Our robot grippers lift plastic mouldings, glass and thin sheet out of machines and off stacks. We need a bellows vacuum suction cup for them, bought as a wearing part and replaced by our own operators.

1. Volume: 50,000 a year. It must be cheap, as it is thrown away when worn.
2. Payload: 0.5 kg on a smooth, dry, level face, lifted with up to 5 m/s² of upward acceleration. The gripper supplies air at 0.6 bar below the atmosphere.
3. Uneven parts: a part may sit up to 3 mm low or lean up to 10 degrees, though not both at once. The cup must still seal without help from the robot.
4. Gentle landing: closing the cup onto a part must take no more than 5 N.
5. Steady hold: once gripped, a part must come to the same height each time, within 0.5 mm. Thin sheet must be supported.
6. Air flow: the cup must not throttle the fitting's 3 mm passage, even when fully drawn down.
7. Room: at most 18 mm of free height below the fitting's shoulder. The flat landing areas on our parts are 35 mm across.
8. Fitting: it must go onto our existing fitting. This has a flat shoulder 12 mm across, then a groove 3 mm long with a 5.5 mm stem, then a head 7 mm across and 5 mm long. The air passage runs through the middle.
9. Changing: on and off by hand, without tools or glue.
10. Environment: indoors, 10 to 60 °C, with traces of oil and mould release on the parts.

**Design reasoning**

## What the lift asks of the vacuum

At 5 m/s² upward, the part pulls with 0.5 × (9.81 + 5) = 7.4 N. I want twice that, to allow for leaks and imperfect faces, so 14.8 N. At 0.6 bar (0.06 N/mm²) this needs 14.8 / 0.06 = 247 mm², a circle 17.7 mm across.

The circle that counts is the narrowest one inside the bellows, because any lift beyond it would have to come through the thin wall, which peels the lip. The lip's larger diameter adds sealing width but can't be counted as lift. I make the inner waist 18.2 mm: 260 mm² × 0.06 = 15.6 N.

The second load case is a leaning part. Across a 30 mm lip, 10 degrees is a height difference of 30 × sin 10° = 5.2 mm.

## How many folds

| Layout | At the brief's limits | Result |
|---|---|---|
| Flat cup, lip only | The lip alone would have to follow 5.2 mm of lean | Rejected |
| One fold above a flared lip | 16 mm high, with room for 3 mm of travel or 10 degrees of lean | Chosen |
| Two folds above a flared lip | A second fold with the same cones adds about 5.2 mm, giving 21 mm | Over the 18 mm limit |

The fold and the lip are both 30 mm in diameter, which leaves 5 mm across a 35 mm landing area for lip spread and robot error.

## A wall that bends where it should

The wall does the work of joints, so its thickness sets where it moves.

- **Upper cone:** it slopes at 25 degrees outside and 18 degrees inside. It is 1.2 mm thick at the shoulder and about 0.6 mm near the rim, so it bends mostly toward the rim while the neck keeps its shape.
- **Lower cone:** an even 0.85 mm.
- **Hinges:** the fold has a 0.4 mm inside radius. The waist has 0.4 mm outside and 1.2 mm inside. Sharp creases here would start fatigue cracks.
- **Lip:** it thickens from about 0.75 mm near the edge to about 1.1 mm beside the waist. A flat land 0.5 mm wide touches first, then the lip flattens.
- **Shoulder:** a rounded ring 17 mm across, blended at 0.3 mm into neck and cone so that neither crease is a notch.

For lean, the underside of the rim is free to swing down until it meets the lip, at about 14 degrees before the lip flattens. I set 15 degrees as full tilt and let the rubber give the last degree.

## Stopping the stroke without closing the port

A bare roof would let thin sheet bulge up into the cup. A plain hub ring would support it, but a sheet drawn flat against that ring could seal off everything outside the air port.

I put a 13.5 mm hub under the roof and six pads on it, each 1 mm high. Their soles sit 4.8 mm above the lip plane, which is the full stroke. The hub widens to 15 mm at its root, so it passes through the waist with at least (18.2 − 15) / 2 = 1.6 mm to spare all round.

The gaps between the pads are 3.25 mm at their narrowest, so the air has 6 × 3.25 × 1 = 19.5 mm². The 3 mm passage has 7.1 mm². Even with the pads squeezed to half their height, the gaps stay larger than the passage.

The stroke is tight at the waist. At a radius of 10.5 mm there is 2.6 mm of free height above the waist and 1.0 mm below it. The fold therefore touches itself after roughly 3.6 mm, and the rest must come from the upper cone flattening and the rubber yielding.

This stroke sets the upper cone's thickness. With 1.4 mm at the shoulder, about 1.1 mm on average, I estimate that the pads would land at 0.2 bar of vacuum. Vacuum also closes the fold through its walls, so the circle that counts here lies midway between waist and chamber, about 22.3 mm across: 390 mm² × 0.02 = 7.8 N. That is over the 5 N allowed, so I make the cone 0.2 mm thinner. I take it to give half of the 4.8 mm, and its stiffness to fall only in step with its thickness, though in bending it falls faster. The same 7.8 N would then close 2.4 × 1.1 / 0.9 + 2.4 = 5.3 mm, so the full stroke takes 7.8 × 4.8 / 5.3 = 7.1 N, or about 0.18 bar. Even if the stiffness fell with the cube of the thickness, 7.8 N would close 2.4 × (1.1 / 0.9)³ + 2.4 = 6.8 mm, and the full stroke would take 7.8 × 4.8 / 6.8 = 5.5 N. The limit is still missed, so the fold's walls must become thinner still. This is the first thing to test.

## Holding on to the fitting

A bonded metal insert would hold well, but it adds a piece and a bonding step to a throwaway item, and the fitting already has a groove. The neck therefore ends in a rubber collar that snaps into it.

- The bore is 5 mm on a 5.5 mm stem, a stretch of 10%.
- The collar is 3.5 mm long in a 3 mm groove, a squeeze of 14%. Stretch and squeeze together make the static seal.
- Behind it, a 7 mm recess takes the head. The recess is 6.7 mm long, and the end of the head stays about 2.7 mm clear of the part at full stroke.
- The chamfered neck leaves a flat seat 11.5 mm across, fully under the 12 mm shoulder.

The head bears on a ring between 5.5 and 7 mm: 7.4 N / 14.7 mm² = 0.5 N/mm². That is a noticeable load for soft rubber, so the neck is 13.5 mm across to back the collar with 4.25 mm of wall. I estimate pull-off at about 19 N, still to be tested.

## Rubber and mould

Natural rubber swells in oil. Silicone takes more heat than 60 °C asks for and costs more. Nitrile resists oil and covers the temperature range. I chose 55 Shore A as a balance between a lip soft enough to follow a face and a collar firm enough to hold; the sealing and pull-off tests must show both.

| Piece | Count | Material | Process |
|---|---|---|---|
| Suction cup | 1 | Black nitrile rubber (NBR), 55 Shore A | Compression moulding |

At an assumed 5 minutes a cycle, a 16-cavity mould makes 192 cups an hour, so the year's need takes about 260 press hours. Injection moulding would be faster, but its dearer mould isn't needed for that.

The mould asks four things of the shape:

- **Outside groove:** it can't draw upward, so a waist plate split in two halves forms it and slides out sideways.
- **Core:** it forms the inside up to the seam in the bore and leaves through the waist. The chamber is about 26.9 mm wide and the waist 18.2 mm, so the warm cup stretches by 48% as it is peeled off. Nitrile allows this.
- **Partings:** one lies on the rim, one at the lip's outer edge and one in the bore, 0.4 mm below the seat. The two halves of the waist plate also meet across the outside groove. None of these lines crosses the sealing face.
- **Seams:** the rim and bore carry half-round beads 0.1 mm high. The stem presses the one in the bore flat.

## Fitting and changing a cup

1. Check the lip, fold and bore for tears and flash.
2. Wet the fitting's head with soapy water and twist it through the bore until it snaps into the recess.
3. See that the seat lies evenly on the shoulder.
4. Pull vacuum on a clean plate and watch for even collapse and full return.

A worn cup is pulled off by hand. The fitting stays on the gripper.

## Check against the brief

| Need | Verdict |
|---|---|
| 50,000 a year, cheap | One piece in one material; not costed |
| 0.5 kg at 5 m/s² | Vacuum force is enough: 15.6 N against 7.4 N; grip on the fitting to be tested |
| 3 mm low | Travel met: about 3.6 mm before the fold touches itself; sealing to be tested |
| 10 degrees of lean | To be tested: the rim has room for about 14 degrees, but the waist must bend freely and the lip must seal |
| Landing force up to 5 N | Not met on the estimate: about 7.1 N for the full stroke; a landing that stops short of the pads should take less. Before release the fold's walls must be thinned further until the full stroke measures under 5 N, though they may then tear sooner |
| Same height within 0.5 mm | To be tested; depends on the pads landing fully. Thin sheet rests on the six pads; how flat they hold it must be measured too |
| Passage not throttled | Met on a rigid face: 19.5 against 7.1 mm²; to be tested on the thinnest sheet |
| 18 mm high, 35 mm landing area | Met: 16 mm high, 30 mm across, and under 31 mm with the lip spread |
| Existing fitting | Met: the collar, recess and seat match its sizes |
| By hand, no tools or glue | To be tested; the 7 mm head stretches the 5 mm bore by 40% |
| Oil, 10 to 60 °C | Suits nitrile; to be tested with the mould release in use |

Two weak spots remain. The lift depends on the full supply: at 0.4 bar the force falls to 10.4 N, only 1.4 times the load. The thin walls that make the landing gentle are also the first to wear or tear, above all the upper cone with its 0.6 mm near the rim. Either could drop a part. I don't clear the cup until the landing force is mended and the tests above are passed, and then only for a gripper with a vacuum switch that lets a lift start and go on only at 0.5 bar or more (13 N, 1.8 times the load with leaks already counted), at the cost of a stop whenever the supply sags. The switch belongs to the gripper, not the cup; a gripper without one must get it before its first lift.

design.py (build123d, millimetres) builds the pieces and their assembly, and ends with product, the parts list, where each made piece names the folder of its shop programs. Its other words: bodies: what moves as one, the first standing still; order: each copy with the way it comes from, and how far; show: about six seconds of the product at work; part_of: the larger machine; limbs: a latch, tab or flap that bends as part of its piece; yearly: how many are made in a year; spec: the ratings, loads, sizes and flows of such a product; tools: tool points with their payload.

FILE: design.py
"""Bellows vacuum suction cup, 30 mm, 1.5 folds: one moulding in black nitrile rubber, 55 Shore A."""
from math import cos, radians, tan

from build123d import *


# Whole cup; heights count from the lip's sealing face
CUP_D = 30  # fold and lip alike
HEIGHT = 16

# Neck: it is stretched over the gripper's 7/5 push-in fitting, whose 7 mm head snaps in behind the bore.
# It is sized for a 5.5 mm stem in a groove 3 long: 10% of stretch and 14% of squeeze seal it
NECK_D = 13.5
NECK_CHAMFER = 1
BORE_D = 5
GRIP_LENGTH = 3.5  # the collar that sits in the fitting's groove
RECESS_D = 7  # room for the fitting's head
RECESS_R = 0.5

# Shoulder ring at the foot of the neck
SHOULDER_D = 17
SHOULDER_TOP = 9.8
SHOULDER_FOOT = 8.2
SHOULDER_R = 1.8
SHOULDER_BLEND_R = 0.3  # into the neck above and the upper cone below

# Fold: upper cone, rim, lower cone and waist
UPPER_SLOPE = 25
RIM_T = 0.9
RIM_TOP_R = 0.8
RIM_UNDER_R = 0.2
LOWER_SLOPE = 20
WAIST_R = 0.4

# Sealing lip
LIP_SLOPE = 19
LIP_T = 0.6
LIP_EDGE_R = 0.7
LIP_LAND = 0.5  # the flat ring that meets the work first
LIP_FACE_SLOPE = 14  # thickens the lip toward its root

# Seams: a fine half-round bead where the mould parts, round the fold's rim and just inside the bore
SEAM_R = 0.1
BORE_SEAM_DEPTH = 0.4  # below the seat; the fitting's stem presses this bead flat

# Chamber
ROOF_SLOPE = 18  # thins the upper wall toward the rim
UPPER_WALL = 1.2  # at the shoulder's foot; landing the pads still takes an estimated 7 N, over the 5 N allowed
LOWER_WALL = 0.85
FOLD_INNER_R = 0.4
WAIST_INNER_R = 1.2

# Hub under the roof, with support pads. They land on the work just after the fold has closed, so the
# work is held at one height, the upper cone can't turn inside out, and air still passes between them.
HUB_D = 13.5
HUB_ROOT_D = 15
HUB_R = 0.5
PAD_COUNT = 6
PAD_CIRCLE_D = 10.5
PAD_LENGTH = 2.2
PAD_WIDTH = 1.8
PAD_HEIGHT = 1
PAD_R = 0.3

# Duty: 0.6 bar of vacuum on the 18.2 mm waist holds 15.6 N, three times the payload
VACUUM_BAR = 0.6
PAYLOAD_KG = 0.5
AIR_WAY_D = 3  # the fitting's passage, which no part of the cup may narrow
STROKE = 4.8  # until the pads land on the work
TILT = 15  # each way, until the fold's rim meets the lip


def rise(run, slope):
    """The height that a cone of this slope gains over a radial run."""
    return run * tan(radians(slope))


def apex(upper, upper_slope, lower, lower_slope):
    """Where a cone that rises outward through (r, z) upper meets one that falls outward through lower."""
    up, down = rise(1, upper_slope), rise(1, lower_slope)
    r = (lower[1] - upper[1] + up * upper[0] + down * lower[0]) / (up + down)
    return r, upper[1] + up * (r - upper[0])


# Corners of the outside, (r, z), before they are rounded
NECK_TOP = (NECK_D / 2, HEIGHT)
NECK_FOOT = (NECK_D / 2, SHOULDER_TOP)
CONE_TOP = (SHOULDER_D / 2, SHOULDER_FOOT)
RIM_D = CUP_D - 2 * SEAM_R  # under its seam
RIM_TOP = (RIM_D / 2, SHOULDER_FOOT - rise((RIM_D - SHOULDER_D) / 2, UPPER_SLOPE))
RIM_UNDER = (RIM_D / 2, RIM_TOP[1] - RIM_T)
LIP_EDGE = (CUP_D / 2, LIP_T)
WAIST = apex(RIM_UNDER, LOWER_SLOPE, LIP_EDGE, LIP_SLOPE)

# Corners of the inside, one wall in from the cones
MOUTH = (CUP_D / 2 - LIP_LAND, 0)
FLOOR_POINT = (RIM_D / 2, RIM_UNDER[1] + LOWER_WALL / cos(radians(LOWER_SLOPE)))
ROOF_POINT = (SHOULDER_D / 2, SHOULDER_FOOT - UPPER_WALL / cos(radians(UPPER_SLOPE)))
INNER_WAIST = apex(FLOOR_POINT, LOWER_SLOPE, MOUTH, LIP_FACE_SLOPE)
INNER_FOLD = apex(FLOOR_POINT, LOWER_SLOPE, ROOF_POINT, ROOF_SLOPE)
HUB_Z = STROKE + PAD_HEIGHT
HUB_ROOT = (HUB_ROOT_D / 2, ROOF_POINT[1] + rise((SHOULDER_D - HUB_ROOT_D) / 2, ROOF_SLOPE))
HUB_EDGE = (HUB_D / 2, HUB_Z)
RECESS_MOUTH = (RECESS_D / 2, HUB_Z)
RECESS_TOP = (RECESS_D / 2, HEIGHT - GRIP_LENGTH)

WAIST_Z = WAIST[1]
RIM_Z = RIM_TOP[1] - rise(RIM_TOP_R, (90 - UPPER_SLOPE) / 2)  # the parting line, where the rim's rounding ends
BORE_SEAM_Z = HEIGHT - BORE_SEAM_DEPTH


def corner(sketch, point):
    """The sketch's vertex at (r, z)."""
    return sketch.vertices().sort_by_distance((*point, 0))[0]


def outer_section():
    """Half section of the outside: fold with its seam, waist, lip, neck and shoulder."""
    with BuildSketch() as section:
        with BuildLine():
            Polyline(CONE_TOP, RIM_TOP, RIM_UNDER, WAIST, LIP_EDGE, (CUP_D / 2, 0),
                     (0, 0), (0, HEIGHT), NECK_TOP, NECK_FOOT)
            RadiusArc(NECK_FOOT, CONE_TOP, SHOULDER_R)
        make_face()
        chamfer(corner(section, NECK_TOP), NECK_CHAMFER)
        fillet([corner(section, NECK_FOOT), corner(section, CONE_TOP)], SHOULDER_BLEND_R)
        fillet(corner(section, RIM_TOP), RIM_TOP_R)
        fillet(corner(section, RIM_UNDER), RIM_UNDER_R)
        fillet(corner(section, WAIST), WAIST_R)
        fillet(corner(section, LIP_EDGE), LIP_EDGE_R)
        with Locations((RIM_D / 2, RIM_Z)):
            Circle(SEAM_R)
    return Plane.XZ * section.sketch


def inner_section():
    """Half section of the air way: lip face, waist, chamber, hub, recess, and the bore with its seam."""
    with BuildSketch() as section:
        with BuildLine():
            Polyline((0, 0), MOUTH, INNER_WAIST, INNER_FOLD, HUB_ROOT, HUB_EDGE, RECESS_MOUTH, RECESS_TOP,
                     (BORE_D / 2, HEIGHT - GRIP_LENGTH), (BORE_D / 2, HEIGHT), (0, HEIGHT), close=True)
        make_face()
        fillet(corner(section, INNER_WAIST), WAIST_INNER_R)
        fillet(corner(section, INNER_FOLD), FOLD_INNER_R)
        fillet([corner(section, HUB_ROOT), corner(section, HUB_EDGE)], HUB_R)
        fillet([corner(section, RECESS_MOUTH), corner(section, RECESS_TOP)], RECESS_R)
        with Locations((BORE_D / 2, BORE_SEAM_Z)):
            Circle(SEAM_R, mode=Mode.SUBTRACT)
    return Plane.XZ * section.sketch


def make_suction_cup():
    outside, air_way = outer_section(), inner_section()
    with BuildPart() as cup:
        revolve(outside, Axis.Z)
        revolve(air_way, Axis.Z, mode=Mode.SUBTRACT)

        # Radial support pads under the hub, with rounded soles
        with BuildSketch(Plane.XY.offset(HUB_Z)):
            with PolarLocations(PAD_CIRCLE_D / 2, PAD_COUNT):
                SlotOverall(PAD_LENGTH, PAD_WIDTH)
        extrude(amount=-PAD_HEIGHT)
        lip_land, pad_soles, *_ = cup.faces().filter_by(Plane.XY).group_by(Axis.Z)
        fillet(pad_soles.edges(), PAD_R)
    return cup.part


if __name__ == "__main__":
    suction_cup = make_suction_cup()
    assembly = Compound(children=[
        Location((0, 0, 0)) * suction_cup,  # Suction cup-1
    ])

# The cup has no drives: the gripper's vacuum and the robot's push flex its one wall, and it springs back.
# Lip, waist and both cones bend together
HINGE_BAND = 0.6
STROKE_SWING = 1
STROKE_ARM = STROKE / tan(radians(STROKE_SWING))
SHOW_TILT = 10
SHOW_SWING = 0.75 * STROKE_SWING

product = {
    "name": "Bellows vacuum suction cup, 30 mm, 1.5 folds",
    "yearly": 50000,
    "part_of": "robot vacuum gripper",
    "pieces": {"Suction cup": {"folder": "suction_cup", "material": "rubber NBR", "finish": "black rubber"}},
    "bodies": {"cup": ["Suction cup-1"]},
    "limbs": [
        # It leans about any level line, not only this one
        {"name": "Suction cup-tilt", "of": "Suction cup-1",
         "box": [[-CUP_D, -CUP_D, WAIST_Z + HINGE_BAND / 2], [CUP_D, CUP_D, HEIGHT + 1]],
         "at": [0, 0, WAIST_Z], "axis": [0, 1, 0], "range": [-TILT, TILT]},
        {"name": "Suction cup-stroke", "of": "Suction cup-1",
         "box": [[-CUP_D, -CUP_D, -1], [CUP_D, CUP_D, WAIST_Z - HINGE_BAND / 2]],
         "at": [0, STROKE_ARM, WAIST_Z], "axis": [-1, 0, 0], "range": [0, STROKE_SWING]},
    ],
    "tools": [{"on": "Suction cup-1", "at": [0, 0, 0], "payload_kg": PAYLOAD_KG}],
    "order": [{"put": ["Suction cup-1"]}],
    "show": [
        {"move": {"Suction cup-tilt": SHOW_TILT}, "seconds": 0.8},
        {"move": {"Suction cup-tilt": -SHOW_TILT}, "seconds": 1.4},
        {"move": {"Suction cup-tilt": 0}, "seconds": 0.8},
        {"move": {"Suction cup-stroke": SHOW_SWING}, "seconds": 1},
        {"move": {"Suction cup-stroke": SHOW_SWING}, "seconds": 1},
        {"move": {"Suction cup-stroke": 0}, "seconds": 1},
    ],
    "spec": {
        "size": [CUP_D, CUP_D, HEIGHT],
        "grams": 3,
        # The pressure lies this far below the atmosphere, not above it
        "flows": [{"of": "air", "bar": VACUUM_BAR, "in": [0, 0, 0.5], "out": [0, 0, HEIGHT - 0.5], "bore": AIR_WAY_D}],
        "loads": [{"on": "Suction cup-1", "newtons": PAYLOAD_KG * 9.81, "way": [0, 0, -1]}],
    },
}
